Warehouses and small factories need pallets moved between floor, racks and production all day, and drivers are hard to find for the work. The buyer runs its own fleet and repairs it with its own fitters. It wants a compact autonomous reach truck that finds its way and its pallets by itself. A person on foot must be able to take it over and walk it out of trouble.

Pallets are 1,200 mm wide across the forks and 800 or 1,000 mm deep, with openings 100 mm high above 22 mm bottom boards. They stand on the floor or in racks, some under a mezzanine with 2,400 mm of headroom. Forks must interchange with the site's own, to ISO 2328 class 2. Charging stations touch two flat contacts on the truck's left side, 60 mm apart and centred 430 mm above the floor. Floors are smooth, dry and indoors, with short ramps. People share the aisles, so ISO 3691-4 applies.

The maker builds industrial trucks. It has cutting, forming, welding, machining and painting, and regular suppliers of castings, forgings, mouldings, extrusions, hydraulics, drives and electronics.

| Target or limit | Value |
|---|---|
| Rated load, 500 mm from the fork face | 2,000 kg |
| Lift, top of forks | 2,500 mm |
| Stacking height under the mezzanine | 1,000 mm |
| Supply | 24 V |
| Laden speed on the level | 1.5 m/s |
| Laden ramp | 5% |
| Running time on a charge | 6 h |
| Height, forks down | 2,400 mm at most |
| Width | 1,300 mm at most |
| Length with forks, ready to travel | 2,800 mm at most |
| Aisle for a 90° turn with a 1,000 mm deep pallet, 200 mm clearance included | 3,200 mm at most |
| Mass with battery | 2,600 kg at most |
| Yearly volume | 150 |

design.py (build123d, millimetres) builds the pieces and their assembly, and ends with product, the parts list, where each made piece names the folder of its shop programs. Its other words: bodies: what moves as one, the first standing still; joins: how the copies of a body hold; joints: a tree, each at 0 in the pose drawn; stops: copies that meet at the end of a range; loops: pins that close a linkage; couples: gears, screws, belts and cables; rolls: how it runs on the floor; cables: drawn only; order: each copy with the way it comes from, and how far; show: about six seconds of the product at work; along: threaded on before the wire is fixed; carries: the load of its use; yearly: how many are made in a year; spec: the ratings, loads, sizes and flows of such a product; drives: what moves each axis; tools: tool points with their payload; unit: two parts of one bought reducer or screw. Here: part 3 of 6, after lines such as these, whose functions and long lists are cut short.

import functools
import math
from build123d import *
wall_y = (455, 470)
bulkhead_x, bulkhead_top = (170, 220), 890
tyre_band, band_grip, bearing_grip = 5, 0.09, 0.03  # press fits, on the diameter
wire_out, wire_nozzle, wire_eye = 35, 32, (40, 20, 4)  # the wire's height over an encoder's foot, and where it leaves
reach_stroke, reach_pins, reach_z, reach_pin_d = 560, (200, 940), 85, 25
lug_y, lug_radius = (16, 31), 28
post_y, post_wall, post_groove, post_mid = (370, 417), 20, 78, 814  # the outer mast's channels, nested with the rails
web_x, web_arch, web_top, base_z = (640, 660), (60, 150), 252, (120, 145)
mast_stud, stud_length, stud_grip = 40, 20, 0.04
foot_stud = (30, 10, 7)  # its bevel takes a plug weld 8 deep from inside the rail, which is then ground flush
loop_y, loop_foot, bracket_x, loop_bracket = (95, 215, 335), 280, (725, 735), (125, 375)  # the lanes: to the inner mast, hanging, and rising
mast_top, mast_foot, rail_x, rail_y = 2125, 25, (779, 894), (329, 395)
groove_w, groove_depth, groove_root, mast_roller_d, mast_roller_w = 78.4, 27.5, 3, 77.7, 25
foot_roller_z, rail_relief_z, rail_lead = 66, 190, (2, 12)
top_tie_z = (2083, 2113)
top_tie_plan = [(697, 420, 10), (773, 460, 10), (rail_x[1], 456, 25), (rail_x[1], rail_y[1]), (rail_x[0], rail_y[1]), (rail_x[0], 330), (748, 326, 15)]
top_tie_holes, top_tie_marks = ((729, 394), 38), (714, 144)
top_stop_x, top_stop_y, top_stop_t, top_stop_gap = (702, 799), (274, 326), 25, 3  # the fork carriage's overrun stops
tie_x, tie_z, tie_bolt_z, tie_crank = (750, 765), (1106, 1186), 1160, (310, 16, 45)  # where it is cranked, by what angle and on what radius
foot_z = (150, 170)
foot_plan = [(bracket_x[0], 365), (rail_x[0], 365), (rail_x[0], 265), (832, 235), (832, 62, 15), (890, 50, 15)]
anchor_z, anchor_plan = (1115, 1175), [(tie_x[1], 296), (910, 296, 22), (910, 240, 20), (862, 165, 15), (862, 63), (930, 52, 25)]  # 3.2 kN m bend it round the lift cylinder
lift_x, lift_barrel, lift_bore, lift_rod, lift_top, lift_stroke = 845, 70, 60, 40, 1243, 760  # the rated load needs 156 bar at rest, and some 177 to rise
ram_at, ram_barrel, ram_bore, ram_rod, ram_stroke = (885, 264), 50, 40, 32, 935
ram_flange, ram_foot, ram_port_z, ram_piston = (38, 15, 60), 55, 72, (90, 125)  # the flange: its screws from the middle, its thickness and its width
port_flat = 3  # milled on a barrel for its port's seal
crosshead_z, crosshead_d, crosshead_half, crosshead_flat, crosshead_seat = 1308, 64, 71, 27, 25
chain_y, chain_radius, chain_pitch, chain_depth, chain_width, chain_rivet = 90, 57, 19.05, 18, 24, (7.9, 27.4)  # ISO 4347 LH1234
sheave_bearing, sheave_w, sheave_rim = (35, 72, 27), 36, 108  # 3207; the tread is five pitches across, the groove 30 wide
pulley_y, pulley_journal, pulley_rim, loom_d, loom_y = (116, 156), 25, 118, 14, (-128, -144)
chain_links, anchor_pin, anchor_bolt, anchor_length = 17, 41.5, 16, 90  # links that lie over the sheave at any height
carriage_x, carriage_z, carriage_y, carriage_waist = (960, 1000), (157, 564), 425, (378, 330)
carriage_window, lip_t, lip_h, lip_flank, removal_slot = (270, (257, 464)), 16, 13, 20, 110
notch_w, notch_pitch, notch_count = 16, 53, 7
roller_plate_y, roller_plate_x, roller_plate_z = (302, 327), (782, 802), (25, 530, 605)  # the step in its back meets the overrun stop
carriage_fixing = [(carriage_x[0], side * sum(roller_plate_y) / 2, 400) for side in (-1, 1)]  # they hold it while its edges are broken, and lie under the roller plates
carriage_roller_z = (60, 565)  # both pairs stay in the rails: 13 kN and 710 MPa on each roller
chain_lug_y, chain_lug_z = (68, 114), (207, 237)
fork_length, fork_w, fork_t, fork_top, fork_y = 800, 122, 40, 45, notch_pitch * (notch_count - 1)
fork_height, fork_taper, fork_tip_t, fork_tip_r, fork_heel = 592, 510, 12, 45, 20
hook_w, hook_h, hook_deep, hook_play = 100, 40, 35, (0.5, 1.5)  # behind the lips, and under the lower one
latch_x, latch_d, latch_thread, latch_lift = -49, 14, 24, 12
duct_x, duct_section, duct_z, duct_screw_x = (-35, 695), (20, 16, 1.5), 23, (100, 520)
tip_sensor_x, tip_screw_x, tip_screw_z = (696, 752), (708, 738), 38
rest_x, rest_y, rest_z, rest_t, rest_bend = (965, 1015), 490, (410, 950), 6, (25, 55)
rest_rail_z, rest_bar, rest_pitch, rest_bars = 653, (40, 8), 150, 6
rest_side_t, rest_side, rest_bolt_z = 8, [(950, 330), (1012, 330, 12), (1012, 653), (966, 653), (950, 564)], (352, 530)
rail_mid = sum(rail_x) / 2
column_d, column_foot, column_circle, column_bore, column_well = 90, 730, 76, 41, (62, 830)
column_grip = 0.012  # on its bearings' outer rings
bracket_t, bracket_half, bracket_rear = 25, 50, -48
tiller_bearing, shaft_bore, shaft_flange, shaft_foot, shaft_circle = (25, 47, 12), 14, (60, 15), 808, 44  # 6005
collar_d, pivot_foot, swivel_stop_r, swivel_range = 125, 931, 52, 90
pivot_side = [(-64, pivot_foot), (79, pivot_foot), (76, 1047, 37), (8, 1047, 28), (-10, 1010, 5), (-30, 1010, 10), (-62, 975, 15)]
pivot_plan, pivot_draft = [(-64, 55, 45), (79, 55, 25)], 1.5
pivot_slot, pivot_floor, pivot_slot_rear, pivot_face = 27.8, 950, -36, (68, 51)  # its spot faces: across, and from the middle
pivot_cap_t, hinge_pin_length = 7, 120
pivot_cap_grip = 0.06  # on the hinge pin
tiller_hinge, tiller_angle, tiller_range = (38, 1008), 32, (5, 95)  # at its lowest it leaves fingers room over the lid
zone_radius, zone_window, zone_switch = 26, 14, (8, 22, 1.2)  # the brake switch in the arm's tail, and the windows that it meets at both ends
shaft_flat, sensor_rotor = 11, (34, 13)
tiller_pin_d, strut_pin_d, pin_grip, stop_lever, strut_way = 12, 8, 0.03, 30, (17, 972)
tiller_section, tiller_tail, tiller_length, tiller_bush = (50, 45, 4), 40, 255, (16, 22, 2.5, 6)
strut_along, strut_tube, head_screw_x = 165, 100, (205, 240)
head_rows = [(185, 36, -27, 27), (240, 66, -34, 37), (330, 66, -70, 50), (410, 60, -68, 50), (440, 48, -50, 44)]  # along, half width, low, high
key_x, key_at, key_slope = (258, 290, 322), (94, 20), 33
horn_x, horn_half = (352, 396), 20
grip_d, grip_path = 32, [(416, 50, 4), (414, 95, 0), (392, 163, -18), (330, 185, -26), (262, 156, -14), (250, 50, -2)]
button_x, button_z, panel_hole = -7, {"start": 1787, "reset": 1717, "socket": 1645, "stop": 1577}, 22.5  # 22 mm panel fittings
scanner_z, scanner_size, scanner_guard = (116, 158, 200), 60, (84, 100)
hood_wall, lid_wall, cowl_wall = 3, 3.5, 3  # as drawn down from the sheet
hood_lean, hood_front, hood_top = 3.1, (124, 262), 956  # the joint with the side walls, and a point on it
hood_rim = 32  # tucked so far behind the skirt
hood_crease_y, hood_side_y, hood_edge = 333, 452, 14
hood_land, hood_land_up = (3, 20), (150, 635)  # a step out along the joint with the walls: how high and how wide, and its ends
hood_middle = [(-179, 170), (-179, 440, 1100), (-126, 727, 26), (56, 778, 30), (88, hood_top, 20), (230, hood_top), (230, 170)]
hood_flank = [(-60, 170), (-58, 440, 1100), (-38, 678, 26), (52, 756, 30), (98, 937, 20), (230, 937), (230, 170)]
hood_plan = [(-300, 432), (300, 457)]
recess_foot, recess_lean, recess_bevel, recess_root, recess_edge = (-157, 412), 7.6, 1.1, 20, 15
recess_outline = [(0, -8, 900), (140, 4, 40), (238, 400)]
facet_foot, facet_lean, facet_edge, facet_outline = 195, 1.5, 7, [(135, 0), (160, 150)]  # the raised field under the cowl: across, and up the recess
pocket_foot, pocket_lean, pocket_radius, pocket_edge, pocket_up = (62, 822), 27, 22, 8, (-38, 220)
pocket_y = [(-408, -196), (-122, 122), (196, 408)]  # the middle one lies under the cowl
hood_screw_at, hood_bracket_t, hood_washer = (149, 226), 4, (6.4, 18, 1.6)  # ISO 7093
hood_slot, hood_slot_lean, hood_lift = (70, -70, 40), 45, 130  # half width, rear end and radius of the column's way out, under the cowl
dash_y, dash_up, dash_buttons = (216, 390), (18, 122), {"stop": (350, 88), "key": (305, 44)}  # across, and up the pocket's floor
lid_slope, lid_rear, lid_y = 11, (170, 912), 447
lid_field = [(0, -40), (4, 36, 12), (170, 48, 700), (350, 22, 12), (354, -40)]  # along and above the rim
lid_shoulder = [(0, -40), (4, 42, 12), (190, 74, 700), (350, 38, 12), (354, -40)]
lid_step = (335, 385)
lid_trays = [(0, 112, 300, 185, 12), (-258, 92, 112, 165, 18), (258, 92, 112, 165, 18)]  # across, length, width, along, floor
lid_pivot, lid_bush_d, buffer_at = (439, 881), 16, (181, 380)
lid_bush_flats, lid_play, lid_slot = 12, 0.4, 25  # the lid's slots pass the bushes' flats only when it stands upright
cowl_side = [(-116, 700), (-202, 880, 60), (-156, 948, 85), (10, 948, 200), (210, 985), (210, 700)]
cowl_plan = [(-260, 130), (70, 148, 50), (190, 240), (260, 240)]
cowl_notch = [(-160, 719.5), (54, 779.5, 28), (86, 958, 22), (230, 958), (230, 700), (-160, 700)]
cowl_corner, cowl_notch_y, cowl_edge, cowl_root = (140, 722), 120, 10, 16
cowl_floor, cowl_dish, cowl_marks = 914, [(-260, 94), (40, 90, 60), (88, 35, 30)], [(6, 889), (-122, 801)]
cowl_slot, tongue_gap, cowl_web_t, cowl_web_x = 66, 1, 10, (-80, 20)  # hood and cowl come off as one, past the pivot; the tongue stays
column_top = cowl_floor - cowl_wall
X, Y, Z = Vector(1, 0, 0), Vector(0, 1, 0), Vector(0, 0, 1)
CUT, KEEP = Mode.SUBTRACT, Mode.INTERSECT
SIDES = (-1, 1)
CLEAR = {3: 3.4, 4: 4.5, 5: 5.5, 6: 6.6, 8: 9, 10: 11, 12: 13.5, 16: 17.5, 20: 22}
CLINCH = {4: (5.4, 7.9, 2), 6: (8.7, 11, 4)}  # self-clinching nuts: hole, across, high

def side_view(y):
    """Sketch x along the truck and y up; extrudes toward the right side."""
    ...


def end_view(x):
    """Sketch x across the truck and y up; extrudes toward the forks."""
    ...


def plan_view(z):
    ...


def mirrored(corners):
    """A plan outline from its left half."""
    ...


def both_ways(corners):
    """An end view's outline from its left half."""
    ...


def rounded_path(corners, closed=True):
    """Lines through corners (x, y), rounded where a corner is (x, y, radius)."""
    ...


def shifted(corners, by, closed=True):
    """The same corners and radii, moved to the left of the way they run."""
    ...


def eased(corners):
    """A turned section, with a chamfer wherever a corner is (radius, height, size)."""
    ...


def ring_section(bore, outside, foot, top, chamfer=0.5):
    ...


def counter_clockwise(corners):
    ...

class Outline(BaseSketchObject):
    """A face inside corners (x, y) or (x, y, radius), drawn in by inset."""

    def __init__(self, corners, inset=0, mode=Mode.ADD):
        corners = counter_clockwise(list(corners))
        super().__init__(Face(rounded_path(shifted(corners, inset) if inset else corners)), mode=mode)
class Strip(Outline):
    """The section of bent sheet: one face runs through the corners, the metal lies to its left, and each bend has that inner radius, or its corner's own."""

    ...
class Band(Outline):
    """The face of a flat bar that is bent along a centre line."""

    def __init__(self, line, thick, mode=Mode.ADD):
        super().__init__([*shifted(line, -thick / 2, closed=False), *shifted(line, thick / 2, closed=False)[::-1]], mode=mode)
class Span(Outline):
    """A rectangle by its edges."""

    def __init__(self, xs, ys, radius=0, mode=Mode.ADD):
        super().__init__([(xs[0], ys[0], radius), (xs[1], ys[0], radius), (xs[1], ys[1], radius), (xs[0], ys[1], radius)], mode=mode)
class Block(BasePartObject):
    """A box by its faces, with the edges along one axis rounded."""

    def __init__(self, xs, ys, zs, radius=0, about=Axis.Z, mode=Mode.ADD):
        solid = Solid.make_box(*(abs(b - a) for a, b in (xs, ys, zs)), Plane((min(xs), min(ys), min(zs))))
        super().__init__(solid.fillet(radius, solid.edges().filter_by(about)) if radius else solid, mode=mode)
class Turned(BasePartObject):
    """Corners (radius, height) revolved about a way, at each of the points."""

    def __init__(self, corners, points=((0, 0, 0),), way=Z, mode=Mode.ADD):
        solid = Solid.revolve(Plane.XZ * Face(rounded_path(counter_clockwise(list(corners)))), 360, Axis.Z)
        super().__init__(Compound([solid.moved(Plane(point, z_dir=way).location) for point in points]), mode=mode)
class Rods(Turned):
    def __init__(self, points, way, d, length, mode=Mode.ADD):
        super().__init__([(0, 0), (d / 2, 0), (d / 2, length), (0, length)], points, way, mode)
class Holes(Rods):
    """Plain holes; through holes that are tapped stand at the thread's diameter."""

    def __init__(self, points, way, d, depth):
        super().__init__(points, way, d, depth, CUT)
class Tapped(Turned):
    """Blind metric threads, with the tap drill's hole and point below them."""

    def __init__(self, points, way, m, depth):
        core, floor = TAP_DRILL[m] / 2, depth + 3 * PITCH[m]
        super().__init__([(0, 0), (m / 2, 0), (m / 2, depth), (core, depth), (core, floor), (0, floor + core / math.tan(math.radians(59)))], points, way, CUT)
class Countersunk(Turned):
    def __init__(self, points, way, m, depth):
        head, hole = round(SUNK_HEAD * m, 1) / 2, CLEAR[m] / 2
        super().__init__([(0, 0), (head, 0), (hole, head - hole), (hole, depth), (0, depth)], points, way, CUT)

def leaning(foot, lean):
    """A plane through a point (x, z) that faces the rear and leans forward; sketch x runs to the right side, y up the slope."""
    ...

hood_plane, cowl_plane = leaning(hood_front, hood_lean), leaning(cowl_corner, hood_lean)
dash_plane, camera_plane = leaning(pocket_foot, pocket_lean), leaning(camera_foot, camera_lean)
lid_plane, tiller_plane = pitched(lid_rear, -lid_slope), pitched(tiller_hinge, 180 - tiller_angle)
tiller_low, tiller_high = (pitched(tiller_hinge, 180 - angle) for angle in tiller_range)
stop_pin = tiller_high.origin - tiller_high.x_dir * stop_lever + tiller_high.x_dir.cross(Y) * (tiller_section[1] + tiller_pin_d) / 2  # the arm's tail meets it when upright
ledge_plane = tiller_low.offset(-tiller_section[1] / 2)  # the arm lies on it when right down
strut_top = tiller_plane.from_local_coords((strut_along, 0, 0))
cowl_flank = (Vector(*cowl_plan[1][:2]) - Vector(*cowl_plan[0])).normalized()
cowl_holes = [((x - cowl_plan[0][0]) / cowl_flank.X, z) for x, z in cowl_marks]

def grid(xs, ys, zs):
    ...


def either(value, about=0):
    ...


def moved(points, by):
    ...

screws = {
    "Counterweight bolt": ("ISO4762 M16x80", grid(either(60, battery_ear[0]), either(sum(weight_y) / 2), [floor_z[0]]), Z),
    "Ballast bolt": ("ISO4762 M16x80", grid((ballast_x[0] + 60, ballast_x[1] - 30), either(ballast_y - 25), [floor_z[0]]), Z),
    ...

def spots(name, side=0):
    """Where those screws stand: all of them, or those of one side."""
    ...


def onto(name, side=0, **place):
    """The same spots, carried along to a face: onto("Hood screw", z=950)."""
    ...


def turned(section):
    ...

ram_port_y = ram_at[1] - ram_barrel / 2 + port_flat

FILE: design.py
def make_reach_rod():
    closed = reach_pins[1] - reach_pins[0]
    with BuildPart() as rod:
        Turned([(0, 45), (24.95, 45), (24.95, 95), (15, 95), (15, closed - 18), (0, closed - 18)], way=X)
        Rods([(closed, -15.5, 0)], Y, 50, 31)
        Holes([(closed, -16, 0)], Y, reach_pin_d, 32)
    return rod.part


def grooved(radius, floor, near, width):
    """The corners of a DIN 471 groove, the way that z grows."""
    return [(radius, near), (floor, near), (floor, near + width), (radius, near + width)]


pin_r, pin_half, clip_at = reach_pin_d / 2 - 0.05, lug_y[1] + 5, lug_y[1] + 0.2
pin_section = eased([(0, -pin_half), (pin_r, -pin_half, 1), *grooved(pin_r, 11.95, -clip_at - 1.3, 1.3), *grooved(pin_r, 11.95, clip_at, 1.3), (pin_r, pin_half, 1), (0, pin_half)])


def make_cylinder_pin():
    return turned(pin_section)


def make_circlip(groove, outside, thick):
    """DIN 471."""
    with BuildPart() as clip:
        with BuildSketch():
            Circle(outside / 2)
            Circle(groove / 2, mode=CUT)
            Span((0, outside), either(1.5), mode=CUT)
        extrude(amount=thick)
    return clip.part


def make_ram_barrel():
    """Hangs through the base plate on its flange; the M16 x 1.5 port in its foot opens toward -y."""
    top, end, r, face = anchor_z[0] - 10, ram_piston[1] + ram_stroke, ram_barrel / 2, ram_port_y - ram_at[1]
    with BuildPart() as barrel:
        with BuildSketch(plan_view(base_z[1])):
            SlotOverall(2 * ram_flange[0] + 26, ram_flange[2])
        extrude(amount=ram_flange[1])
        Turned(eased([(0, ram_foot), (r, ram_foot, 2), (r, top, 2), (0, top)]))
        Turned([(0, ram_port_z - 5), (5, ram_port_z - 5), (5, ram_piston[0]), (ram_bore / 2, ram_piston[0]), (ram_bore / 2, end), (ram_rod / 2 + 0.05, end), (ram_rod / 2 + 0.05, top), (0, top)], mode=CUT)
        Block(either(r), (-r, face), (ram_foot, ram_port_z + 13), mode=CUT)
        Holes([(0, face, ram_port_z)], Y, 16, 14)
        Holes([(0, face, ram_port_z)], Y, 9, -face)
        Holes(grid(either(ram_flange[0]), [0], [base_z[1]]), Z, CLEAR[8], ram_flange[1])
    return barrel.part


def make_ram_rod():
    r = ram_rod / 2
    return turned([(0, ram_piston[0]), (ram_bore / 2 - 0.05, ram_piston[0]), (ram_bore / 2 - 0.05, ram_piston[1]), (r, ram_piston[1]), (r, anchor_z[0]), (6, anchor_z[0]), (6, anchor_z[0] - 25), (0, anchor_z[0] - 25)])


# Inner mast
rail_web = (rail_y[0] + groove_depth, rail_y[1] - groove_depth)


def make_mast_rail(side):
    """Rolled I section. Its outer rear flange is cut away at the foot for the roller, and its inner groove has a lead-in at the top."""
    groove, (flare, lead) = either(groove_w / 2, rail_mid), rail_lead
    inner, outer = [side * y for y in (rail_y[0], rail_web[0])], [side * y for y in (rail_web[1], rail_y[1])]
    with BuildPart() as rail:
        with BuildSketch(plan_view(mast_foot)):
            Span(rail_x, sorted(side * y for y in rail_y))
            for mouth, floor in (inner, outer[::-1]):
                Outline([(groove[0], mouth), (groove[0], floor, groove_root), (groove[1], floor, groove_root), (groove[1], mouth)], mode=CUT)
        extrude(amount=mast_top - mast_foot)
        Block((rail_x[0], rail_mid), outer, (mast_foot, rail_relief_z), mode=CUT)
        with BuildSketch(side_view(max(inner))):
            Outline([(groove[0], mast_top - lead), (groove[1], mast_top - lead), (groove[1] + flare, mast_top), (groove[0] - flare, mast_top)])
        extrude(amount=groove_depth, mode=CUT)
        Holes([(post_mid, outer[0], foot_roller_z)], -side * Y, foot_stud[0], rail_web[1] - rail_web[0] + groove_root)
    return rail.part


def make_top_tie():
    thick = top_tie_z[1] - top_tie_z[0]
    with BuildPart() as tie:
        with BuildSketch(plan_view(top_tie_z[0])):
            Outline(mirrored(top_tie_plan))
            with Locations([(rail_x[0], y) for y in either(rail_y[1])]):  # clears the rail's corner
                Circle(3, mode=CUT)
        extrude(amount=thick)
        Holes(grid([top_tie_holes[0][0]], either(top_tie_holes[0][1]), [top_tie_z[0]]), Z, top_tie_holes[1], thick)
        Holes(grid([top_tie_marks[0]], either(top_tie_marks[1]), [top_tie_z[0]]), Z, 8, thick)
        Tapped(onto("Top stop screw", z=top_tie_z[0]), Z, 10, 17.5)
    return tie.part


def make_top_stop():
    """Screwed on once the fork carriage is in; the roller plate's step meets it before the upper rollers reach the rails' ends."""
    with BuildPart() as stop:
        with BuildSketch(plan_view(top_tie_z[0] - top_stop_t)):
            Span(top_stop_x, top_stop_y, 4)
        extrude(amount=top_stop_t)
        Countersunk(spots("Top stop screw", 1), Z, 10, top_stop_t)
    return stop.part


tie_t, crank = tie_x[1] - tie_x[0], math.radians(tie_crank[1])
crank_run = (rail_x[0] - sum(tie_x) / 2 - tie_t / 2 * math.cos(crank)) / math.sin(crank)
tie_line = mirrored([(sum(tie_x) / 2 + crank_run * math.sin(crank), tie_crank[0] + crank_run * math.cos(crank)), (sum(tie_x) / 2, tie_crank[0], tie_crank[2])])


def make_middle_tie():
    with BuildPart() as tie:
        with BuildSketch(plan_view(tie_z[0])):
            Band(tie_line, tie_t)
        extrude(amount=tie_z[1] - tie_z[0])
        Holes(spots("Anchor plate bolt"), X, CLEAR[12], tie_t)
    return tie.part


def make_foot_tie():
    thick = foot_z[1] - foot_z[0]
    with BuildPart() as tie:
        with BuildSketch(plan_view(foot_z[0])):
            Outline(mirrored(foot_plan))
        extrude(amount=thick)
        Holes([(lift_x, 0, foot_z[0])], Z, 41, thick)
    return tie.part


def make_loop_bracket():
    """Stands on the foot tie, and carries the ends of the hanging loops."""
    half, top = loop_bracket
    with BuildPart() as bracket:
        with BuildSketch(end_view(bracket_x[0])):
            Outline(both_ways([(half / 2, foot_z[1]), (half / 2, top - 110, 20), (half, top - 60, 10), (half, top, 10)]))
        extrude(amount=bracket_x[1] - bracket_x[0])
        Holes(onto("Bracket clamp screw", x=bracket_x[0]), X, 8, bracket_x[1] - bracket_x[0])
    return bracket.part


rear_chain, front_chain = either(chain_radius, lift_x)
loom_way = (rear_chain + 2, sum(loom_y) / 2, 34)


anchor_hold_holes = grid((785, 845), either(205), [anchor_z[1]])  # they hold it down while it is milled


def make_anchor_blank():
    with BuildPart() as plate:
        with BuildSketch(plan_view(anchor_z[0])):
            Outline(mirrored(anchor_plan))
        extrude(amount=anchor_z[1] - anchor_z[0])
    return plate.part


def make_anchor_plate():
    """The lift cylinder's hole is milled, so that no flame-cut edge lies where the plate bends most."""
    thick = anchor_z[1] - anchor_z[0]
    with BuildPart() as plate:
        add(make_anchor_blank())
        Holes([(lift_x, 0, anchor_z[0])], Z, lift_barrel + 1, thick)
        Holes(grid([rear_chain], either(chain_y), [anchor_z[0]]), Z, CLEAR[anchor_bolt], thick)
        Holes([(*loom_way[:2], anchor_z[0])], Z, loom_way[2], thick)
        Holes(spots("Ram rod screw"), -Z, CLEAR[12], thick)
        Holes(anchor_hold_holes, -Z, CLEAR[6], thick)
        Tapped(onto("Lift flange screw", z=anchor_z[1]), -Z, 8, 18)
        Tapped(onto("Anchor plate bolt", x=tie_x[1]), X, 12, 28)
    return plate.part


def make_loom_grommet():
    """Split; it grips both looms before their pulley."""
    r = loom_way[2] / 2
    with BuildPart() as grommet:
        Turned([(0, anchor_z[0] - 3), (r + 1.5, anchor_z[0] - 3), (r + 1.5, anchor_z[0]), (r, anchor_z[0]), (r, anchor_z[1]), (r + 3, anchor_z[1]), (r + 3, anchor_z[1] + 3), (0, anchor_z[1] + 3)], [(*loom_way[:2], 0)])
        Holes(grid([loom_way[0]], loom_y, [anchor_z[0] - 3]), Z, loom_d, anchor_z[1] - anchor_z[0] + 6)
    return grommet.part


lift_piston, lift_port_z, rod_top = (foot_z[1] + 45, foot_z[1] + 105), foot_z[1] + 25, crosshead_z - crosshead_flat

def make_lift_barrel():
    end, r = lift_piston[1] + lift_stroke, lift_barrel / 2
    with BuildPart() as barrel:
        with BuildSketch(plan_view(anchor_z[1])):
            SlotOverall(124, lift_barrel + 9, rotation=90)
        extrude(amount=15)
        Turned(eased([(0, foot_z[0] + 2), (20.3, foot_z[0] + 2, 2), (20.3, foot_z[1] + 2), (r, foot_z[1] + 2, 2), (r, lift_top, 2), (0, lift_top)]))
        Turned([(0, lift_port_z - 5), (5, lift_port_z - 5), (5, lift_piston[0]), (lift_bore / 2, lift_piston[0]), (lift_bore / 2, end), (lift_rod / 2 + 0.05, end), (lift_rod / 2 + 0.05, lift_top), (0, lift_top)], mode=CUT)
        Block(either(r), (r - port_flat, r), either(15, lift_port_z), mode=CUT)
        Holes([(0, r, lift_port_z)], -Y, 16, 20)
        Holes([(0, r, lift_port_z)], -Y, 8, r)
        Holes(onto("Lift flange screw", x=0), -Z, CLEAR[8], 15)
    return barrel.part


def make_lift_rod():
    r = lift_rod / 2
    return turned([(0, lift_piston[0]), (lift_bore / 2 - 0.05, lift_piston[0]), (lift_bore / 2 - 0.05, lift_piston[1]), (r, lift_piston[1]), (r, rod_top), (10, rod_top), (10, rod_top + 28), (0, rod_top + 28)])


def make_burst_valve():
    with BuildPart() as valve:
        with BuildSketch():
            RegularPolygon(11, 6, major_radius=False)
        extrude(amount=30)
        Rods([(0, 0, 0)], -Z, 16, 12)
        Holes([(0, 0, 30)], -Z, 8, 42)
    return valve.part


bearing_from, bearing_to = either(sheave_bearing[2] / 2, chain_y)
journal_r, pulley_end = sheave_bearing[0] / 2, pulley_y[1] + 0.5
crosshead_half_section = [(crosshead_d / 2, crosshead_half, 1), (journal_r + 4.5, crosshead_half), (journal_r + 4.5, bearing_from), (journal_r, bearing_from), *grooved(journal_r, 16.5, bearing_to, 1.6)]
crosshead_section = eased([(0, -bearing_to - 6), (journal_r, -bearing_to - 6, 1), *((r, -z, *c) for r, z, *c in crosshead_half_section[::-1]), *crosshead_half_section,
                           (journal_r, pulley_y[0] - 0.5, 1), (pulley_journal / 2, pulley_y[0] - 0.5), (pulley_journal / 2, pulley_end, 1), (0, pulley_end)])


def flanged_wheel(bore, tread, rim, width, flange):
    """The outside of a sheave, from its bore at one face to its rim at the other."""
    half = width / 2
    return [(bore / 2, -half, 0.5), (rim / 2, -half, 1), (rim / 2, flange - half), (tread / 2, flange - half), (tread / 2, half - flange), (rim / 2, half - flange), (rim / 2, half, 1)]


sheave_seat, sheave_shoulder, sheave_lip = (sheave_bearing[1] - bearing_grip) / 2, -sheave_bearing[2] / 2, sheave_bearing[1] - 6
sheave_section = eased([*flanged_wheel(sheave_lip, 2 * chain_radius - chain_depth, sheave_rim, sheave_w, 3), (sheave_seat, sheave_w / 2, 0.5), (sheave_seat, sheave_shoulder), (sheave_lip / 2, sheave_shoulder)])
pulley_w = pulley_y[1] - pulley_y[0]
pulley_section = eased([*flanged_wheel(pulley_journal + 0.2, 2 * chain_radius - loom_d, pulley_rim, pulley_w, 4), (pulley_journal / 2 + 0.1, pulley_w / 2, 0.5)])
end_washer_section = eased([(CLEAR[8] / 2, 0), (20, 0, 0.5), (20, 6.5, 1), (9, 6.5), (CLEAR[8] / 2, 2)])


def make_crosshead():
    """z runs toward the right side, y up."""
    with BuildPart() as head:
        Turned(crosshead_section)
        Block(either(crosshead_d), (-crosshead_d, -crosshead_flat), either(crosshead_seat), mode=CUT)
        Tapped([(0, -crosshead_flat, 0)], Y, 20, 32)
        Tapped([(0, 0, pulley_end)], -Z, 8, 21)
    return head.part


def make_chain_sheave():
    return turned(sheave_section)


def make_loom_pulley():
    return turned(pulley_section)


def make_end_washer():
    return turned(end_washer_section)


def chain_pin(k):
    """Where pin k of a chain lies: up from the rear anchor, over the sheave and down to the carriage."""
    run = k * chain_pitch - (crosshead_z - anchor_z[1] - anchor_pin)
    turn = min(max(run / chain_radius, 0), math.pi)
    return Vector(lift_x - chain_radius * math.cos(turn), crosshead_z + chain_radius * math.sin(turn) + min(run, 0) - max(run - math.pi * chain_radius, 0))


def make_leaf_chain():
    """The links over the sheave. The chain's two straight runs change their length with the lift, and stand among the cables"""
    pins, eye = [chain_pin(k + 1) for k in range(chain_links + 1)], chain_depth / 2 - 0.05

    def plate(a, b):
        way = (b - a).normalized()
        across = Z.cross(way)
        rims = [(p - way * s * 3.5 + across * s * math.sqrt(eye ** 2 - 3.5 ** 2), p + way * s * eye, p - way * s * 3.5 - across * s * math.sqrt(eye ** 2 - 3.5 ** 2)) for p, s in ((b, 1), (a, -1))]
        waists = [(rims[k][2], (a + b) / 2 - across * s * (eye - 2.2), rims[1 - k][0]) for k, s in ((0, 1), (1, -1))]
        return Face(Wire([Edge.make_three_point_arc(*points) for points in (rims[0], waists[0], rims[1], waists[1])]))

    with BuildPart() as chain:
        for first, bands in ((0, [(8, 16)]), (1, [(-8, 4), (chain_width / 2, 4)])):
            for y, thick in bands:
                extrude([side_view(y) * plate(pins[k], pins[k + 1]) for k in range(first, chain_links, 2)], thick, -Y)
        Rods([(p.X, -chain_rivet[1] / 2, p.Y) for p in pins], Y, *chain_rivet)
    return chain.part


def make_chain_anchor():
    with BuildPart() as anchor:
        with BuildSketch(side_view(13)):
            Outline([(-12, 0), (12, 0), (9.3, anchor_pin + 9.3, 9), (-9.3, anchor_pin + 9.3, 9)])
        extrude(amount=26)
        Block(either(12), either(8.1), (anchor_pin - 10, anchor_pin + 10), mode=CUT)
        Rods([(0, -14, anchor_pin)], Y, 8, 28)
        Rods([(0, 0, 0)], -Z, anchor_bolt, anchor_length)
    return anchor.part


# Fork carriage
notch_y = [notch_pitch * k for k in range(1 - notch_count, notch_count)]
lip_root = lip_t + lip_h * math.tan(math.radians(lip_flank))


def make_carriage_blank(stock=0):
    """With so much stock on its top and bottom edges. The slot in the lower lip lets a fork off."""
    (waist_y, waist_z), low, high = carriage_waist, carriage_z[0] - stock, carriage_z[1] + stock
    with BuildPart() as plate:
        with BuildSketch(end_view(carriage_x[0])):
            Outline(both_ways([(removal_slot / 2, carriage_z[0] + lip_h + 2, 5), (removal_slot / 2, low), (waist_y, low), (waist_y, waist_z - 30, 20), (carriage_y, waist_z), (carriage_y, high)]))
            Span(either(carriage_window[0]), carriage_window[1], 20, mode=CUT)
        extrude(amount=carriage_x[1] - carriage_x[0])
    return plate.part


def make_carriage_plate():
    rear, front = carriage_x
    with BuildPart() as plate:
        add(make_carriage_blank())
        with BuildSketch(side_view(carriage_y)):
            for edge, root in zip(carriage_z, (carriage_z[0] + lip_h, carriage_z[1] - lip_h)):
                Outline([(rear, edge), (front - lip_t, edge), (front - lip_root, root), (rear, root)])
        extrude(amount=2 * carriage_y, mode=CUT)
        with BuildSketch(end_view(carriage_x[0])):
            with Locations([(y, carriage_z[1]) for y in notch_y]):
                RectangleRounded(notch_w, 2 * lip_h, 4)
        extrude(amount=carriage_x[1] - carriage_x[0], mode=CUT)
        for side in SIDES:
            Tapped(onto("Backrest bolt", side, y=side * carriage_y), -side * Y, 12, 30)
        Tapped(onto("Pallet camera screw", z=carriage_window[1][0]), -Z, 5, 13)
        Tapped(onto("Height encoder screw", x=rear), X, 5, 13)
        Holes(carriage_fixing, X, CLEAR[6], front - rear)
    return plate.part


def make_roller_plate():
    (low, shoulder, high), (tail, back) = roller_plate_z, roller_plate_x
    step = top_tie_z[0] - top_stop_t - 2 * lift_stroke - top_stop_gap
    with BuildPart() as plate:
        with BuildSketch(side_view(roller_plate_y[1])):
            Outline([(tail, low, 25), (rail_x[1] - 10, low, 25), (carriage_x[0] - 15, carriage_z[0] + 25), (carriage_x[0], carriage_z[0] + 35), (carriage_x[0], shoulder), (rail_x[1] - 10, high, 25), (back, high, 25), (back, step), (tail, step)])
        extrude(amount=roller_plate_y[1] - roller_plate_y[0])
        Holes(grid([rail_mid], [roller_plate_y[0]], carriage_roller_z), Y, mast_stud, roller_plate_y[1] - roller_plate_y[0])
    return plate.part


def make_chain_lug():
    half, thick = (chain_lug_y[1] - chain_lug_y[0]) / 2, chain_lug_z[1] - chain_lug_z[0]
    with BuildPart() as lug:
        with BuildSketch(plan_view(chain_lug_z[0])):
            Outline(mirrored([(carriage_x[0], half), (front_chain - half, half, half - 1)]))
        extrude(amount=thick)
        Holes([(front_chain, 0, chain_lug_z[0])], Z, CLEAR[anchor_bolt], thick)
    return lug.part


def make_wire_eye():
    """A draw wire's clip hooks into the hole at x = 0."""
    long, wide, thick = wire_eye
    with BuildPart() as eye:
        with BuildSketch():
            Outline(mirrored([(wide / 2 - long, wide / 2), (wide / 2, wide / 2, 9)]))
        extrude(amount=thick)
        Holes([(0, 0, 0)], Z, 5, thick)
    return eye.part


def fork_taps(side):
    return grid(duct_screw_x, [-side * fork_w / 2], [duct_z]) + grid(tip_screw_x, [-side * fork_w / 2], [tip_screw_z])


def make_fork(side):
    """A forged arm with its hooks; x = 0 on the shank's face."""
    under, nose, (behind, below) = fork_top - fork_t, lip_h - 1, hook_play
    back, lip, flank = -fork_t, -fork_t - lip_t - behind, nose * math.tan(math.radians(lip_flank))
    with BuildPart() as fork:
        with BuildSketch(side_view(fork_w / 2)):
            Outline([(back, under, fork_heel + 15), (fork_taper, under), (fork_length, fork_top - fork_tip_t), (fork_length, fork_top), (0, fork_top, fork_heel),
                     (0, fork_height - 20), (-15, fork_height), (back, fork_height)])
        extrude(amount=fork_w)
        with BuildSketch():
            Outline(mirrored([(back, fork_w / 2), (fork_length, fork_w / 2, fork_tip_r)]))
        extrude(amount=fork_height, mode=KEEP)
        with BuildSketch(side_view(hook_w / 2)):
            for seat, up in ((carriage_z[1], 1), (carriage_z[0] - below, -1)):
                far, tip = seat + up * (hook_h - nose), seat - up * nose
                Outline([(back, seat), (back, far), (back - hook_deep, far), (back - hook_deep, tip), (lip - flank, tip), (lip, seat)])
        extrude(amount=hook_w)
        Holes([(latch_x, 0, fork_height)], -Z, latch_thread, fork_height - carriage_z[1])
        Holes(fork_taps(side), side * Y, 4, 14)
    return fork.part


latch_foot, latch_collar = carriage_z[1] + 2 - fork_height, 3


def make_latch_sleeve():
    """z = 0 on the hook's top. The spring inside it is not drawn."""
    r, floor = latch_thread / 2, latch_foot + 5
    roof = floor + latch_collar + latch_lift
    with BuildPart() as sleeve:
        Rods([(0, 0, latch_foot)], Z, 2 * r, -latch_foot)
        with BuildSketch():
            RegularPolygon(13.5, 6, major_radius=False)
        extrude(amount=5)
        Turned([(0, latch_foot), (latch_d / 2 + 0.05, latch_foot), (latch_d / 2 + 0.05, floor), (9, floor), (9, roof), (4.05, roof), (4.05, 5), (0, 5)], mode=CUT)
    return sleeve.part


def make_latch_pin():
    r, tip, floor = latch_d / 2, carriage_z[1] - fork_height - latch_lift + 1, latch_foot + 5
    return turned(eased([(0, tip), (r, tip, 1), (r, floor), (8.9, floor), (8.9, floor + latch_collar), (4, floor + latch_collar), (4, 6), (8, 6), (8, 14), (15, 16), (15, 22, 2), (0, 22)]))


def make_fork_duct():
    wide, high, wall = duct_section
    with BuildPart() as duct:
        Block(duct_x, either(wide / 2), either(high / 2), 2 * wall, Axis.X)
        Block(duct_x, either(wide / 2 - wall), either(high / 2 - wall), wall, Axis.X, mode=CUT)
        Holes(grid(duct_screw_x, [wide / 2], [0]), -Y, CLEAR[4], wall)
        Holes(grid(duct_screw_x, [-wide / 2], [0]), Y, 8, wall)  # lets the screw's head through
    return duct.part


def make_tip_sensor():
    wide, low, high = duct_section[0], duct_z - duct_section[1] / 2, fork_top - 1
    with BuildPart() as sensor:
        with BuildSketch(side_view(wide / 2)):
            Outline([(tip_sensor_x[0], low), (tip_sensor_x[1], low, 10), (tip_sensor_x[1], high, 2), (tip_sensor_x[0], high)])
        extrude(amount=wide)
        Holes(grid(tip_screw_x, [-wide / 2], [tip_screw_z]), Y, CLEAR[4], wide)
    return sensor.part


rest_middle, rest_side_y = rest_y - rest_t / 2, carriage_y + rest_side_t
hoop_line = both_ways([(rest_side_y, rest_z[0] + rest_t / 2), (rest_middle, rest_z[0] + rest_t / 2, rest_bend[0]), (rest_middle, rest_z[1] - rest_t / 2, rest_bend[1])])
rest_bar_y = [rest_pitch * (k - (rest_bars - 1) / 2) for k in range(rest_bars)]


def make_backrest_hoop():
    with BuildPart() as hoop:
        with BuildSketch(end_view(rest_x[0])):
            Band(hoop_line, rest_t)
        extrude(amount=rest_x[1] - rest_x[0])
    return hoop.part


def make_backrest_rail():
    with BuildPart() as rail:
        Block(rest_x, either(rest_y - rest_t), (rest_rail_z, rest_rail_z + rest_t))
    return rail.part


def make_backrest_bar():
    with BuildPart() as bar:
        Block(either(rest_bar[0] / 2, sum(rest_x) / 2), either(rest_bar[1] / 2), (rest_rail_z + rest_t, rest_z[1] - rest_t))
    return bar.part


def make_backrest_side():
    with BuildPart() as side:
        with BuildSketch(side_view(rest_side_y)):
            Outline(rest_side)
        extrude(amount=rest_side_t)
        Holes(spots("Backrest bolt", 1), -Y, CLEAR[12], rest_side_t)
    return side.part


def make_fork_scanner():
    half = scanner_size / 2
    with BuildPart() as scanner:
        Block(either(half / 2), either(half + 20), (0, 5), 4)
        Block(either(half), either(half), (0, 42), 6)
        Turned([(0, 42), (25, 42), (22, 84, 4), (0, 84)])
        Holes(grid([0], either(42), [0]), Z, CLEAR[5], 5)
    return scanner.part


def make_pallet_camera():
    with BuildPart() as camera:
        Block(either(15), either(scanner_size / 2 + 20), (0, 5), 4)
        Block(either(18), either(scanner_size / 2), (0, 44), 6, Axis.X)
        Rods(grid([18], (-18, 0, 18), [24]), X, 12, 1)
        Holes(grid([0], either(42), [0]), Z, CLEAR[5], 5)
    return camera.part


# Covers
def creases(solid, least=2):
    """The edges at which two faces meet at an angle."""
    owners = {}
    for face in solid.faces():
        for edge in face.edges():
            owners.setdefault(edge, []).append(face)
    return [e for e, faces in owners.items() if len(faces) == 2 and faces[0].normal_at(e @ 0.5).get_angle(faces[1].normal_at(e @ 0.5)) > least]


def side_wire(corners, y, inset):
    return side_view(y) * rounded_path(shifted(counter_clockwise(corners), inset))


def flared(plane, corners, height, slope, grow):
    """A hollow that widens from its floor on the plane by slope a mm, made larger all round by grow."""
    spread = lambda up: slope * up + grow * math.hypot(1, slope)
    return Solid.make_loft([plane.offset(up) * rounded_path(shifted(counter_clockwise(corners), -spread(up))) for up in (-grow, height)], ruled=True)


def dished(plane, corners, slope, root, grow, deep=45):
    """The same, with a radius round its floor."""
    hollow = flared(plane, corners, deep, slope, grow)
    return hollow.fillet(root + grow, hollow.faces().sort_by(Axis(plane.origin, plane.z_dir))[0].edges())


def on_dash(y, up, out=0):
    return dash_plane.from_local_coords((-y, up, out))


def hood_facet(plain, inset):
    """A wedge that grows out of the recess's floor, up to the plain hood's shoulder."""
    root = leaning(recess_foot, recess_lean).from_local_coords((0, facet_foot, 0))
    plane = leaning((root.X, root.Z), facet_lean)
    wedge = (plain & flared(plane.reverse(), both_ways([(y, -up) for y, up in facet_outline]), 40, 1, -inset)).solid()
    flanks = [e for e in creases(wedge, 20) if abs(e.center().Y) > facet_outline[0][0] and plane.to_local_coords(e.center()).Z > -38 and e.center().Z > root.Z + 30]
    return wedge.fillet(facet_edge - inset, flanks)


def hood_step(side, inset):
    """The land on one flank; it widens toward the rim, the way that the hood leaves its tool."""
    (rear, front), (high, wide), (low, top) = (Vector(x, side * y) for x, y in hood_plan), hood_land, hood_land_up
    plane = Plane(rear, x_dir=front - rear, z_dir=-side * Z.cross(front - rear)).offset(-high)
    corners = [plane.to_local_coords(hood_plane.from_local_coords((-side * hood_side_y, up, back))) for up, back in ((low, wide), (top, wide), (top + 3, -wide), (low - 3, -wide))]
    return flared(plane, [(p.X, p.Y, 10) for p in corners], 3 * high, 1.5, -inset)


@functools.cache
def hood_form(inset):
    """The hood's outside, or with its wall as the inset, the forming tool."""
    mitre = 0.37 * inset
    rows = [(hood_flank, mitre - hood_side_y), (hood_middle, mitre - hood_crease_y), (hood_middle, hood_crease_y - mitre), (hood_flank, hood_side_y - mitre)]
    with BuildPart() as form:
        add(Solid.make_loft([side_wire(corners, y, inset) for corners, y in rows], ruled=True))
        with BuildSketch():
            Outline(mirrored(hood_plan), inset)
        extrude(amount=1100, mode=KEEP)
        fillet([e for e in creases(form.part) if e.center().Z > 200 and e.center().X < 220], hood_edge - inset)
        plain = form.part
        add(dished(leaning(recess_foot, recess_lean), both_ways(recess_outline), recess_bevel, recess_root, inset), mode=CUT)
        fillet([e for e in creases(form.part) if abs(e.center().Y) < hood_crease_y - 40 and 200 < e.center().Z < 760], recess_edge - inset)
        add(hood_facet(plain, inset))
        smooth = set(creases(form.part))
        for left, right in pocket_y:
            corners = [(y, up, pocket_radius) for y, up in ((left, pocket_up[0]), (right, pocket_up[0]), (right, pocket_up[1]), (left, pocket_up[1]))]
            add(dished(dash_plane, corners, 0.12, pocket_radius / 2, inset), mode=CUT)
        fillet([e for e in creases(form.part, 8) if e.center().Z > pocket_foot[1] - 30 and e.center().X < 200 and e not in smooth], pocket_edge - inset)
        add([hood_step(side, inset) for side in SIDES])
    return form.part


shoulder_from, shoulder_to = (Vector(x, 0, z) for x, z, _ in hood_middle[2:4])
shoulder_at = lambda x: shoulder_from + (shoulder_to - shoulder_from) * ((x - shoulder_from.X) / (shoulder_to.X - shoulder_from.X))
slot_plane, slot_length = leaning(tuple(shoulder_at(hood_slot[1]))[::2], hood_slot_lean), 360


def make_hood():
    with BuildPart() as hood:
        add(hood_form(0))
        add(hood_form(hood_wall), mode=CUT)
        with BuildSketch(hood_plane):
            Span(either(500), (-hood_rim, 800))
        extrude(amount=400, mode=KEEP)
        with BuildSketch(slot_plane):
            Span(either(hood_slot[0]), (0, slot_length), hood_slot[2])
        extrude(amount=70, both=True, mode=CUT)
        Holes(onto("Hood screw", z=hood_top), -Z, CLEAR[6], hood_wall + 1)
        Holes([on_dash(*at, 1) for at in dash_buttons.values()], -dash_plane.z_dir, panel_hole, hood_wall + 2)
    return hood.part


def make_hood_bracket():
    under, rear = hood_top - hood_wall, hood_screw_at[0] - 11
    with BuildPart() as bracket:
        with BuildSketch(side_view(22)):
            Strip([(bulkhead_x[0], bulkhead_top - 35), (bulkhead_x[0], under), (rear, under)], hood_bracket_t, hood_bracket_t)
        extrude(amount=44)
        Holes(moved(spots("Hood bracket screw", 1), -Y * hood_screw_at[1]), X, CLEAR[6], hood_bracket_t)
        Holes([(hood_screw_at[0], 0, under)], -Z, CLINCH[6][0], hood_bracket_t)
    return bracket.part


def make_hood_washer():
    return turned(ring_section(*hood_washer[:2], 0, hood_washer[2], 0.1))


def make_dash_panel():
    with BuildPart() as panel:
        with BuildSketch():
            Span([-y for y in dash_y], dash_up, 12)
        extrude(amount=2)
        Holes([(-y, up, 0) for y, up in dash_buttons.values()], Z, panel_hole, 2)
    return panel.part


lid_hinge = lid_plane.to_local_coords(Vector(lid_pivot[0], 0, lid_pivot[1]))


@functools.cache
def lid_form(inset):
    """In the lid's own frame: x along its rim, z square to it."""
    mitre = 0.2 * inset
    rows = [(lid_shoulder, lid_y + 10), (lid_shoulder, lid_step[1] + mitre), (lid_field, lid_step[0] + mitre)]
    with BuildPart() as form:
        add(Solid.make_loft([side_wire(corners, y, inset) for corners, y in [*rows, *((c, -y) for c, y in rows[::-1])]], ruled=True))
        with BuildSketch(end_view(-20)):
            Outline(both_ways([(lid_y + 3.5, -60), (lid_y - 5, 100)]), inset)
        extrude(amount=400, mode=KEEP)
        fillet([e for e in creases(form.part, 40) if e.center().Z > -30], 8 - inset)
        for y, length, width, x, floor in lid_trays:
            tray = [(x + a * (length / 2 - 12), y + b * (width / 2 - 12), 14) for a, b in ((-1, -1), (1, -1), (1, 1), (-1, 1))]
            add(flared(plan_view(floor), tray, 60, 0.5, inset), mode=CUT)
        fillet([e for e in creases(form.part, 45) if e.center().Z > 30 and abs(e.center().Y) < lid_step[0] and 50 < e.center().X < 300], 6 - inset)
    return form.part


def make_battery_lid():
    with BuildPart() as lid:
        add(lid_form(0))
        add(lid_form(lid_wall), mode=CUT)
        split(bisect_by=Plane.XY)
        for side in SIDES:
            Holes([lid_hinge + Y * side * (lid_y + 5)], -side * Y, lid_bush_d + lid_play, 14)
            with Locations(Pos(lid_hinge) * Rot(0, -lid_slope, 0)):
                Block(either((lid_bush_flats + lid_play) / 2), (side * (lid_y - 9), side * (lid_y + 5)), (-lid_slot, 0), mode=CUT)
    return lid.part


bush_length = wall_y[0] - lid_y + 6
lid_bush_section = eased([(0, 0), (lid_bush_d / 2, 0, 0.5), (lid_bush_d / 2, bush_length), (12, bush_length), (12, bush_length + 5, 0.5), (0, bush_length + 5)])


def make_lid_bush():
    with BuildPart() as bush:
        Turned(lid_bush_section)
        for side in SIDES:
            Block((side * lid_bush_flats / 2, side * lid_bush_d), either(lid_bush_d), (0, bush_length), mode=CUT)
        Holes([(0, 0, 0)], Z, 8, bush_length + 5)
    return bush.part


buffer_h = lid_rear[1] - bulkhead_top


def make_lid_buffer():
    return turned([(0, -10), (3, -10), (3, 0), (10, 0), (10, buffer_h - 0.6, 2), (0, buffer_h - 0.6)])


@functools.cache
def cowl_form(inset):
    with BuildPart() as form:
        with BuildSketch(side_view(300)):
            Outline(cowl_side, inset)
        extrude(amount=600)
        with BuildSketch(plan_view(650)):
            Outline(mirrored(cowl_plan), inset)
        extrude(amount=400, mode=KEEP)
        fillet([e for e in creases(form.part, 45) if e.center().Z > 712 and e.center().X < 170], cowl_edge - inset)
        add(dished(plan_view(cowl_floor), mirrored(cowl_dish), 0.75, cowl_root, inset, 70), mode=CUT)
        fillet([e for e in creases(form.part, 12) if e.center().Z > cowl_corner[1] and e.center().X < 150], cowl_edge - inset)
    return form.part


@functools.cache
def cowl_skin():
    with BuildPart() as skin:
        add(cowl_form(0))
        add(cowl_form(cowl_wall), mode=CUT)
        with BuildSketch(cowl_plane):
            Span(either(300), (0, 400))
        extrude(amount=400, mode=KEEP)
    return skin.part


def tongue_outline(half):
    return mirrored([(250, half), (-half - 4, half, half - 20)])


def make_cowl():
    with BuildPart() as cowl:
        add(cowl_skin())
        with BuildSketch(side_view(300), side_view(-cowl_notch_y)):
            Outline(cowl_notch)
        extrude(amount=300 - cowl_notch_y, mode=CUT)
        with BuildSketch(plan_view(column_top - 1)):
            Outline(tongue_outline(cowl_slot))
        extrude(amount=100, mode=CUT)
        for name in ("Right cowl screw", "Left cowl screw"):
            Holes(spots(name), screws[name][2], CLEAR[5], cowl_wall + 1)
    return cowl.part


def make_cowl_tongue():
    """Stays under the collar, and shuts the cowl's slot."""
    with BuildPart() as tongue:
        with BuildSketch(plan_view(column_top - 1)):
            Outline(tongue_outline(cowl_slot - tongue_gap))
        extrude(amount=100)
        add(cowl_skin(), mode=KEEP)
        Holes([(0, 0, cowl_floor)], -Z, shaft_flange[0] + 4, cowl_wall)
        Holes(onto("Collar screw", z=cowl_floor), -Z, CLEAR[5], cowl_wall)
    return tongue.part


def cowl_web_outline():
    (front, high), (rear, low) = cowl_holes
    inward = (cowl_wall + cowl_web_t) * cowl_flank.Y
    foot = [((x - cowl_plan[0][0] - inward) / cowl_flank.X, shoulder_at(x).Z) for x in cowl_web_x]
    return [*foot, (foot[1][0], high + 13, 8), (front - 12, high + 13, 8), (rear - 14, low + 10, 8), (rear - 14, low - 12, 8)]


def make_cowl_web():
    """Solvent welded on the hood's shoulder; x runs along the cowl's flank."""
    with BuildPart() as web:
        with BuildSketch():
            Outline(cowl_web_outline())
        extrude(amount=cowl_web_t / 2, both=True)
        Holes([(*hole, -cowl_web_t / 2) for hole in cowl_holes], Z, 5, cowl_web_t)
    return web.part


# Tiller
def make_column_bracket():
    with BuildPart() as bracket:
        with BuildSketch(plan_view(column_foot - bracket_t)):
            Outline(mirrored([(bulkhead_x[0], bracket_half), (bracket_rear, bracket_half, 40)]))
        extrude(amount=bracket_t)
        Holes([(0, 0, column_foot)], -Z, 40, bracket_t)
        Holes(spots("Column screw"), Z, CLEAR[6], bracket_t)
        Tapped(onto("Column bracket bolt", x=bulkhead_x[0]), -X, 10, 24)
    return bracket.part


seat_r, seat_w, well_r, well_top = (tiller_bearing[1] - column_grip) / 2, tiller_bearing[2], column_well[0] / 2, column_well[1]
column_section = eased([(well_r, column_foot, 1), (column_d / 2, column_foot, 1), (column_d / 2, column_top, 1), (seat_r, column_top, 0.5), (seat_r, column_top - seat_w), (column_bore / 2, column_top - seat_w),
                        (column_bore / 2, well_top + seat_w), (seat_r, well_top + seat_w), (seat_r, well_top, 0.5), (well_r, well_top)])
shaft_r, flange_foot = tiller_bearing[0] / 2, pivot_foot - shaft_flange[1]
shaft_section = eased([(shaft_bore / 2, shaft_foot), (shaft_r, shaft_foot, 1), *grooved(shaft_r, 11.95, well_top - 1.3, 1.3), (shaft_r, column_top), (shaft_r + 3, column_top), (shaft_r + 3, flange_foot),
                       (shaft_flange[0] / 2, flange_foot, 0.5), (shaft_flange[0] / 2, pivot_foot, 0.5), (shaft_bore / 2, pivot_foot)])
collar_section = ring_section(shaft_flange[0] + 1, collar_d, cowl_floor, pivot_foot - 1, 1)
collar_slot_floor = cowl_floor + 6
flat_top, rotor_foot = well_top - 3, well_top - 4 - sensor_rotor[1]


def make_tiller_column():
    with BuildPart() as column:
        Turned(column_section)
        Tapped(onto("Column screw", z=column_foot), Z, 6, 17)
        Tapped(onto("Collar screw", z=column_top), -Z, 5, 13)
        Tapped(onto("Angle sensor screw", z=well_top), Z, 3, 9)
    return column.part


def make_tiller_shaft():
    with BuildPart() as shaft:
        Turned(shaft_section)
        Holes(onto("Pivot screw", z=pivot_foot), -Z, 6, shaft_flange[1])
        Block(either(shaft_r), (-shaft_r, -shaft_flat), (shaft_foot, flat_top), mode=CUT)  # drives the angle sensor
    return shaft.part


def make_angle_sensor():
    foot = well_top - 18
    with BuildPart() as sensor:
        Turned([(shaft_r + 2, foot), (well_r - 0.5, foot), (well_r - 0.5, well_top), (20, well_top), (20, flat_top), (shaft_r + 2, flat_top)])
        Holes([(0, 0, rotor_foot - 0.1)], Z, sensor_rotor[0] + 0.1, sensor_rotor[1] + 0.2)
        Rods([(0, 22, foot)], -Z, 7, 14)  # its plug
        Holes(spots("Angle sensor screw"), Z, CLEAR[3], 18)
    return sensor.part


def make_sensor_rotor():
    with BuildPart() as rotor:
        Rods([(0, 0, rotor_foot)], Z, *sensor_rotor)
        with BuildSketch(plan_view(rotor_foot)):
            Circle(shaft_r + 0.03)
            Span(either(shaft_r), (-shaft_r - 1, -shaft_flat - 0.03), mode=CUT)
        extrude(amount=sensor_rotor[1], mode=CUT)
    return rotor.part


def make_tiller_collar():
    """Clamps the cowl's tongue; the ends of its groove stop the tiller's swing."""
    with BuildPart() as collar:
        Turned(collar_section)
        with BuildSketch(plan_view(collar_slot_floor)):
            SlotArc(Edge.make_circle(swivel_stop_r, start_angle=-swivel_range, end_angle=swivel_range), tiller_pin_d + 0.2)
        extrude(amount=pivot_foot - collar_slot_floor, mode=CUT)
        Countersunk(spots("Collar screw"), -Z, 5, pivot_foot - 1 - cowl_floor)
    return collar.part


def make_pivot_casting():
    with BuildPart() as casting:
        with BuildSketch(plan_view(pivot_foot)):
            Outline(mirrored([(x + 4 * math.copysign(1, x), y, r) for x, y, r in pivot_plan]))
        extrude(amount=130, taper=pivot_draft)
        with BuildSketch(side_view(80)):
            Outline(pivot_side)
        extrude(amount=160, mode=KEEP)
    return casting.part


def make_tiller_pivot():
    half = pivot_plan[0][1]
    with BuildPart() as pivot:
        add(make_pivot_casting())
        with BuildSketch(ledge_plane):
            Span(either(130), either(pivot_slot))
        extrude(amount=100, mode=CUT)
        Block((pivot_slot_rear - 40, 0), either(strut_way[0]), (strut_way[1], tiller_hinge[1]), mode=CUT)
        with BuildSketch(plan_view(pivot_floor)):
            Span((pivot_slot_rear, 120), either(pivot_slot), 10)
        extrude(amount=100, mode=CUT)
        Holes([(tiller_hinge[0], half, tiller_hinge[1])], -Y, tiller_pin_d - pin_grip, 2 * half)
        for side in SIDES:
            Holes([(tiller_hinge[0], side * pivot_face[1], tiller_hinge[1])], side * Y, pivot_face[0], half)
        Holes([stop_pin + Y * half], -Y, tiller_pin_d - pin_grip, 2 * half)
        Holes([end.origin - end.x_dir * zone_radius + Y * half for end in (tiller_low, tiller_high)], -Y, zone_window, half)
        Holes([(0, 0, pivot_floor)], -Z, shaft_bore + 2, pivot_floor - pivot_foot)
        Holes(spots("Pivot screw"), -Z, CLEAR[6], pivot_floor - pivot_foot)
        Holes([(swivel_stop_r, 0, pivot_floor)], -Z, tiller_pin_d - pin_grip, pivot_floor - pivot_foot)
    return pivot.part


pivot_cap_section = eased([((tiller_pin_d - pivot_cap_grip) / 2, 0, 1.5), (pivot_face[0] / 2 - 0.1, 0, 0.5), (pivot_face[0] / 2 - 0.1, pivot_cap_t, 2.5), ((tiller_pin_d - pivot_cap_grip) / 2, pivot_cap_t, 0.5)])


def make_pivot_cap():
    """Pressed on the hinge pin, into a spot face of the pivot; the left one shuts the brake switch's windows."""
    return turned(pivot_cap_section)

def make_tiller_arm():
    """A channel that is open below; drawn on its back, x = 0 at the hinge."""
    wide, high, wall = tiller_section
    with BuildPart() as arm:
        Block((-tiller_tail, tiller_length), either(wide / 2), (0, high))
        Block((-tiller_tail, tiller_length), either(wide / 2 - wall), (wall, high), mode=CUT)
        Holes([(0, -wide / 2, high / 2)], Y, tiller_bush[0], wide)
        Holes([(strut_along, -wide / 2, high / 2)], Y, strut_pin_d - pin_grip, wide)
        Holes(grid(head_screw_x, [0], [0]), Z, CLINCH[6][0], wall)
        Holes([(-zone_radius, wide / 2, high / 2)], -Y, zone_switch[0], wall)  # M8 x 1
    return arm.part


def make_zone_switch():
    """Its face is z = 0. It sees the pivot's cheek only between the windows; anywhere else the truck brakes."""
    d, length, proud = zone_switch
    with BuildPart() as switch:
        Rods([(0, 0, 0)], -Z, d, length)
        with BuildSketch(plan_view(-proud - tiller_section[2])):
            RegularPolygon(6.5, 6, major_radius=False)
        extrude(amount=-3)
    return switch.part


strut_length = (strut_top - stop_pin).length
eye_half = tiller_section[0] / 2 - tiller_section[2] - 0.2


def make_gas_spring_rod():
    """x = 0 at the stop pin."""
    with BuildPart() as rod:
        Rods([(0, 0, -6)], Z, 18, 12)
        Turned([(0, 7), (3, 7), (3, 100), (6, 100), (6, 106), (0, 106)], way=X)
        Holes([(0, 0, -6)], Z, tiller_pin_d + 0.1, 12)
    return rod.part


def make_gas_spring_tube():
    end = strut_length - 12
    with BuildPart() as tube:
        Turned([(3.05, end - strut_tube), (7.5, end - strut_tube), (7.5, end, 2), (4, end), (4, strut_length - 5), (0, strut_length - 5), (0, end - 6), (6.05, end - 6), (6.05, end - strut_tube + 8), (3.05, end - strut_tube + 8)], way=X)
        Rods([(strut_length, 0, -eye_half)], Z, 14, 2 * eye_half)
        Holes([(strut_length, 0, -eye_half)], Z, strut_pin_d + 0.1, 2 * eye_half)
    return tube.part


head_end, butterfly_at = head_rows[-1][0], (424, 2)
key_spots = [Pos(x, side * key_at[0], key_at[1]) * Rot(-side * key_slope, 0, 0) for side in SIDES for x in key_x]
key_pad = [(50, -14), (116, -14, 6), *((y, key_at[1] + (key_at[0] - y) * math.tan(math.radians(key_slope)), 6) for y in (116, 74)), (50, 33)]


def make_tiller_head():
    """A bought head; x runs along the arm from the hinge."""
    wide, high, _ = tiller_section
    with BuildPart() as head:
        for x, half, low, top in head_rows:
            with BuildSketch(end_view(x)):
                Span(either(half), (low, top), 12)
        loft(ruled=True)
        for side in SIDES:
            path = Edge.make_spline([Vector(x, side * y, z) for x, y, z in grip_path])
            with BuildSketch(Plane(path @ 0, z_dir=path % 0)):
                Circle(grip_d / 2)
            sweep(path=path)
            with BuildSketch(end_view(key_x[0] - 16)):
                Outline([(side * y, *rest) for y, *rest in key_pad])
            extrude(amount=key_x[-1] - key_x[0] + 36)
        Block((head_rows[0][0], tiller_length), either(wide / 2 + 0.1), either(high / 2 + 0.1), mode=CUT)
        Holes(grid(head_screw_x, [0], [26]), Z, 11, 20)
        Holes(grid(head_screw_x, [0], [26]), -Z, CLEAR[6], 4)
        for side in SIDES:
            add(make_butterfly().moved(Pos(0, side * 72, 0)), mode=CUT)
    return head.part


def make_belly_button():
    with BuildPart() as button:
        with BuildSketch(side_view(38)):
            Outline([(head_end, -42), (head_end + 20, -38, 8), (head_end + 28, 0, 90), (head_end + 18, head_rows[-1][3], 8), (head_end, head_rows[-1][3])])
        extrude(amount=76)
        fillet([e for e in button.edges() if abs(e.center().Y) > 37 and e.center().X > head_end + 1], 4)
        for z, floor in ((-22, 21.5), (-8, 24), (6, 24)):  # finger grooves
            Block((head_end + floor, head_end + 30), either(22), either(2.5, z), 2, Axis.X, mode=CUT)
    return button.part


def make_horn_button():
    with BuildPart() as button:
        Block(horn_x, either(horn_half), (head_rows[2][3], head_rows[2][3] + 3), 8)
    return button.part


def make_butterfly():
    x, z = butterfly_at
    with BuildPart() as wing:
        with BuildSketch(side_view(11)):
            Outline([(x + u, z + v, r) for u, v, r in [(24, -38, 7), (15, 0, 30), (20, 36, 7), (0, 36, 6), (-8, 20, 8), (-26, 16, 9), (-26, -20, 9), (-6, -22, 8), (3, -38, 6)]])
        extrude(amount=22)
    return wing.part


def make_head_key():
    with BuildPart() as key:
        Block(either(11), either(14), (0, 4), 5)
    return key.part


def make_panel_fitting(head, bezel=30):
    """The body of a 22 mm button, key switch or socket; the panel's face is z = 0."""
    return turned([(0, -46), (10, -46), (10, -22), (11, -22), (11, 0), (bezel / 2, 0), (bezel / 2, head, 1.5), (0, head)])


def make_panel_nut():
    return turned(ring_section(22, 29, -7, 0))


def make_button_face():
    return turned([(0, 0), (16, 0), (16, 1.5), (0, 1.5)])


def make_mushroom():
    return turned([(0, 0), (11, 0), (11, 6), (20, 8), (20, 19, 4), (0, 22)])


def make_switch_key():
    with BuildPart() as key:
        with BuildSketch(side_view(1.5)):
            Outline([(-5, 0), (5, 0), (13, 12, 6), (10, 28, 6), (-10, 28, 6), (-13, 12, 6)])
        extrude(amount=3)
    return key.part
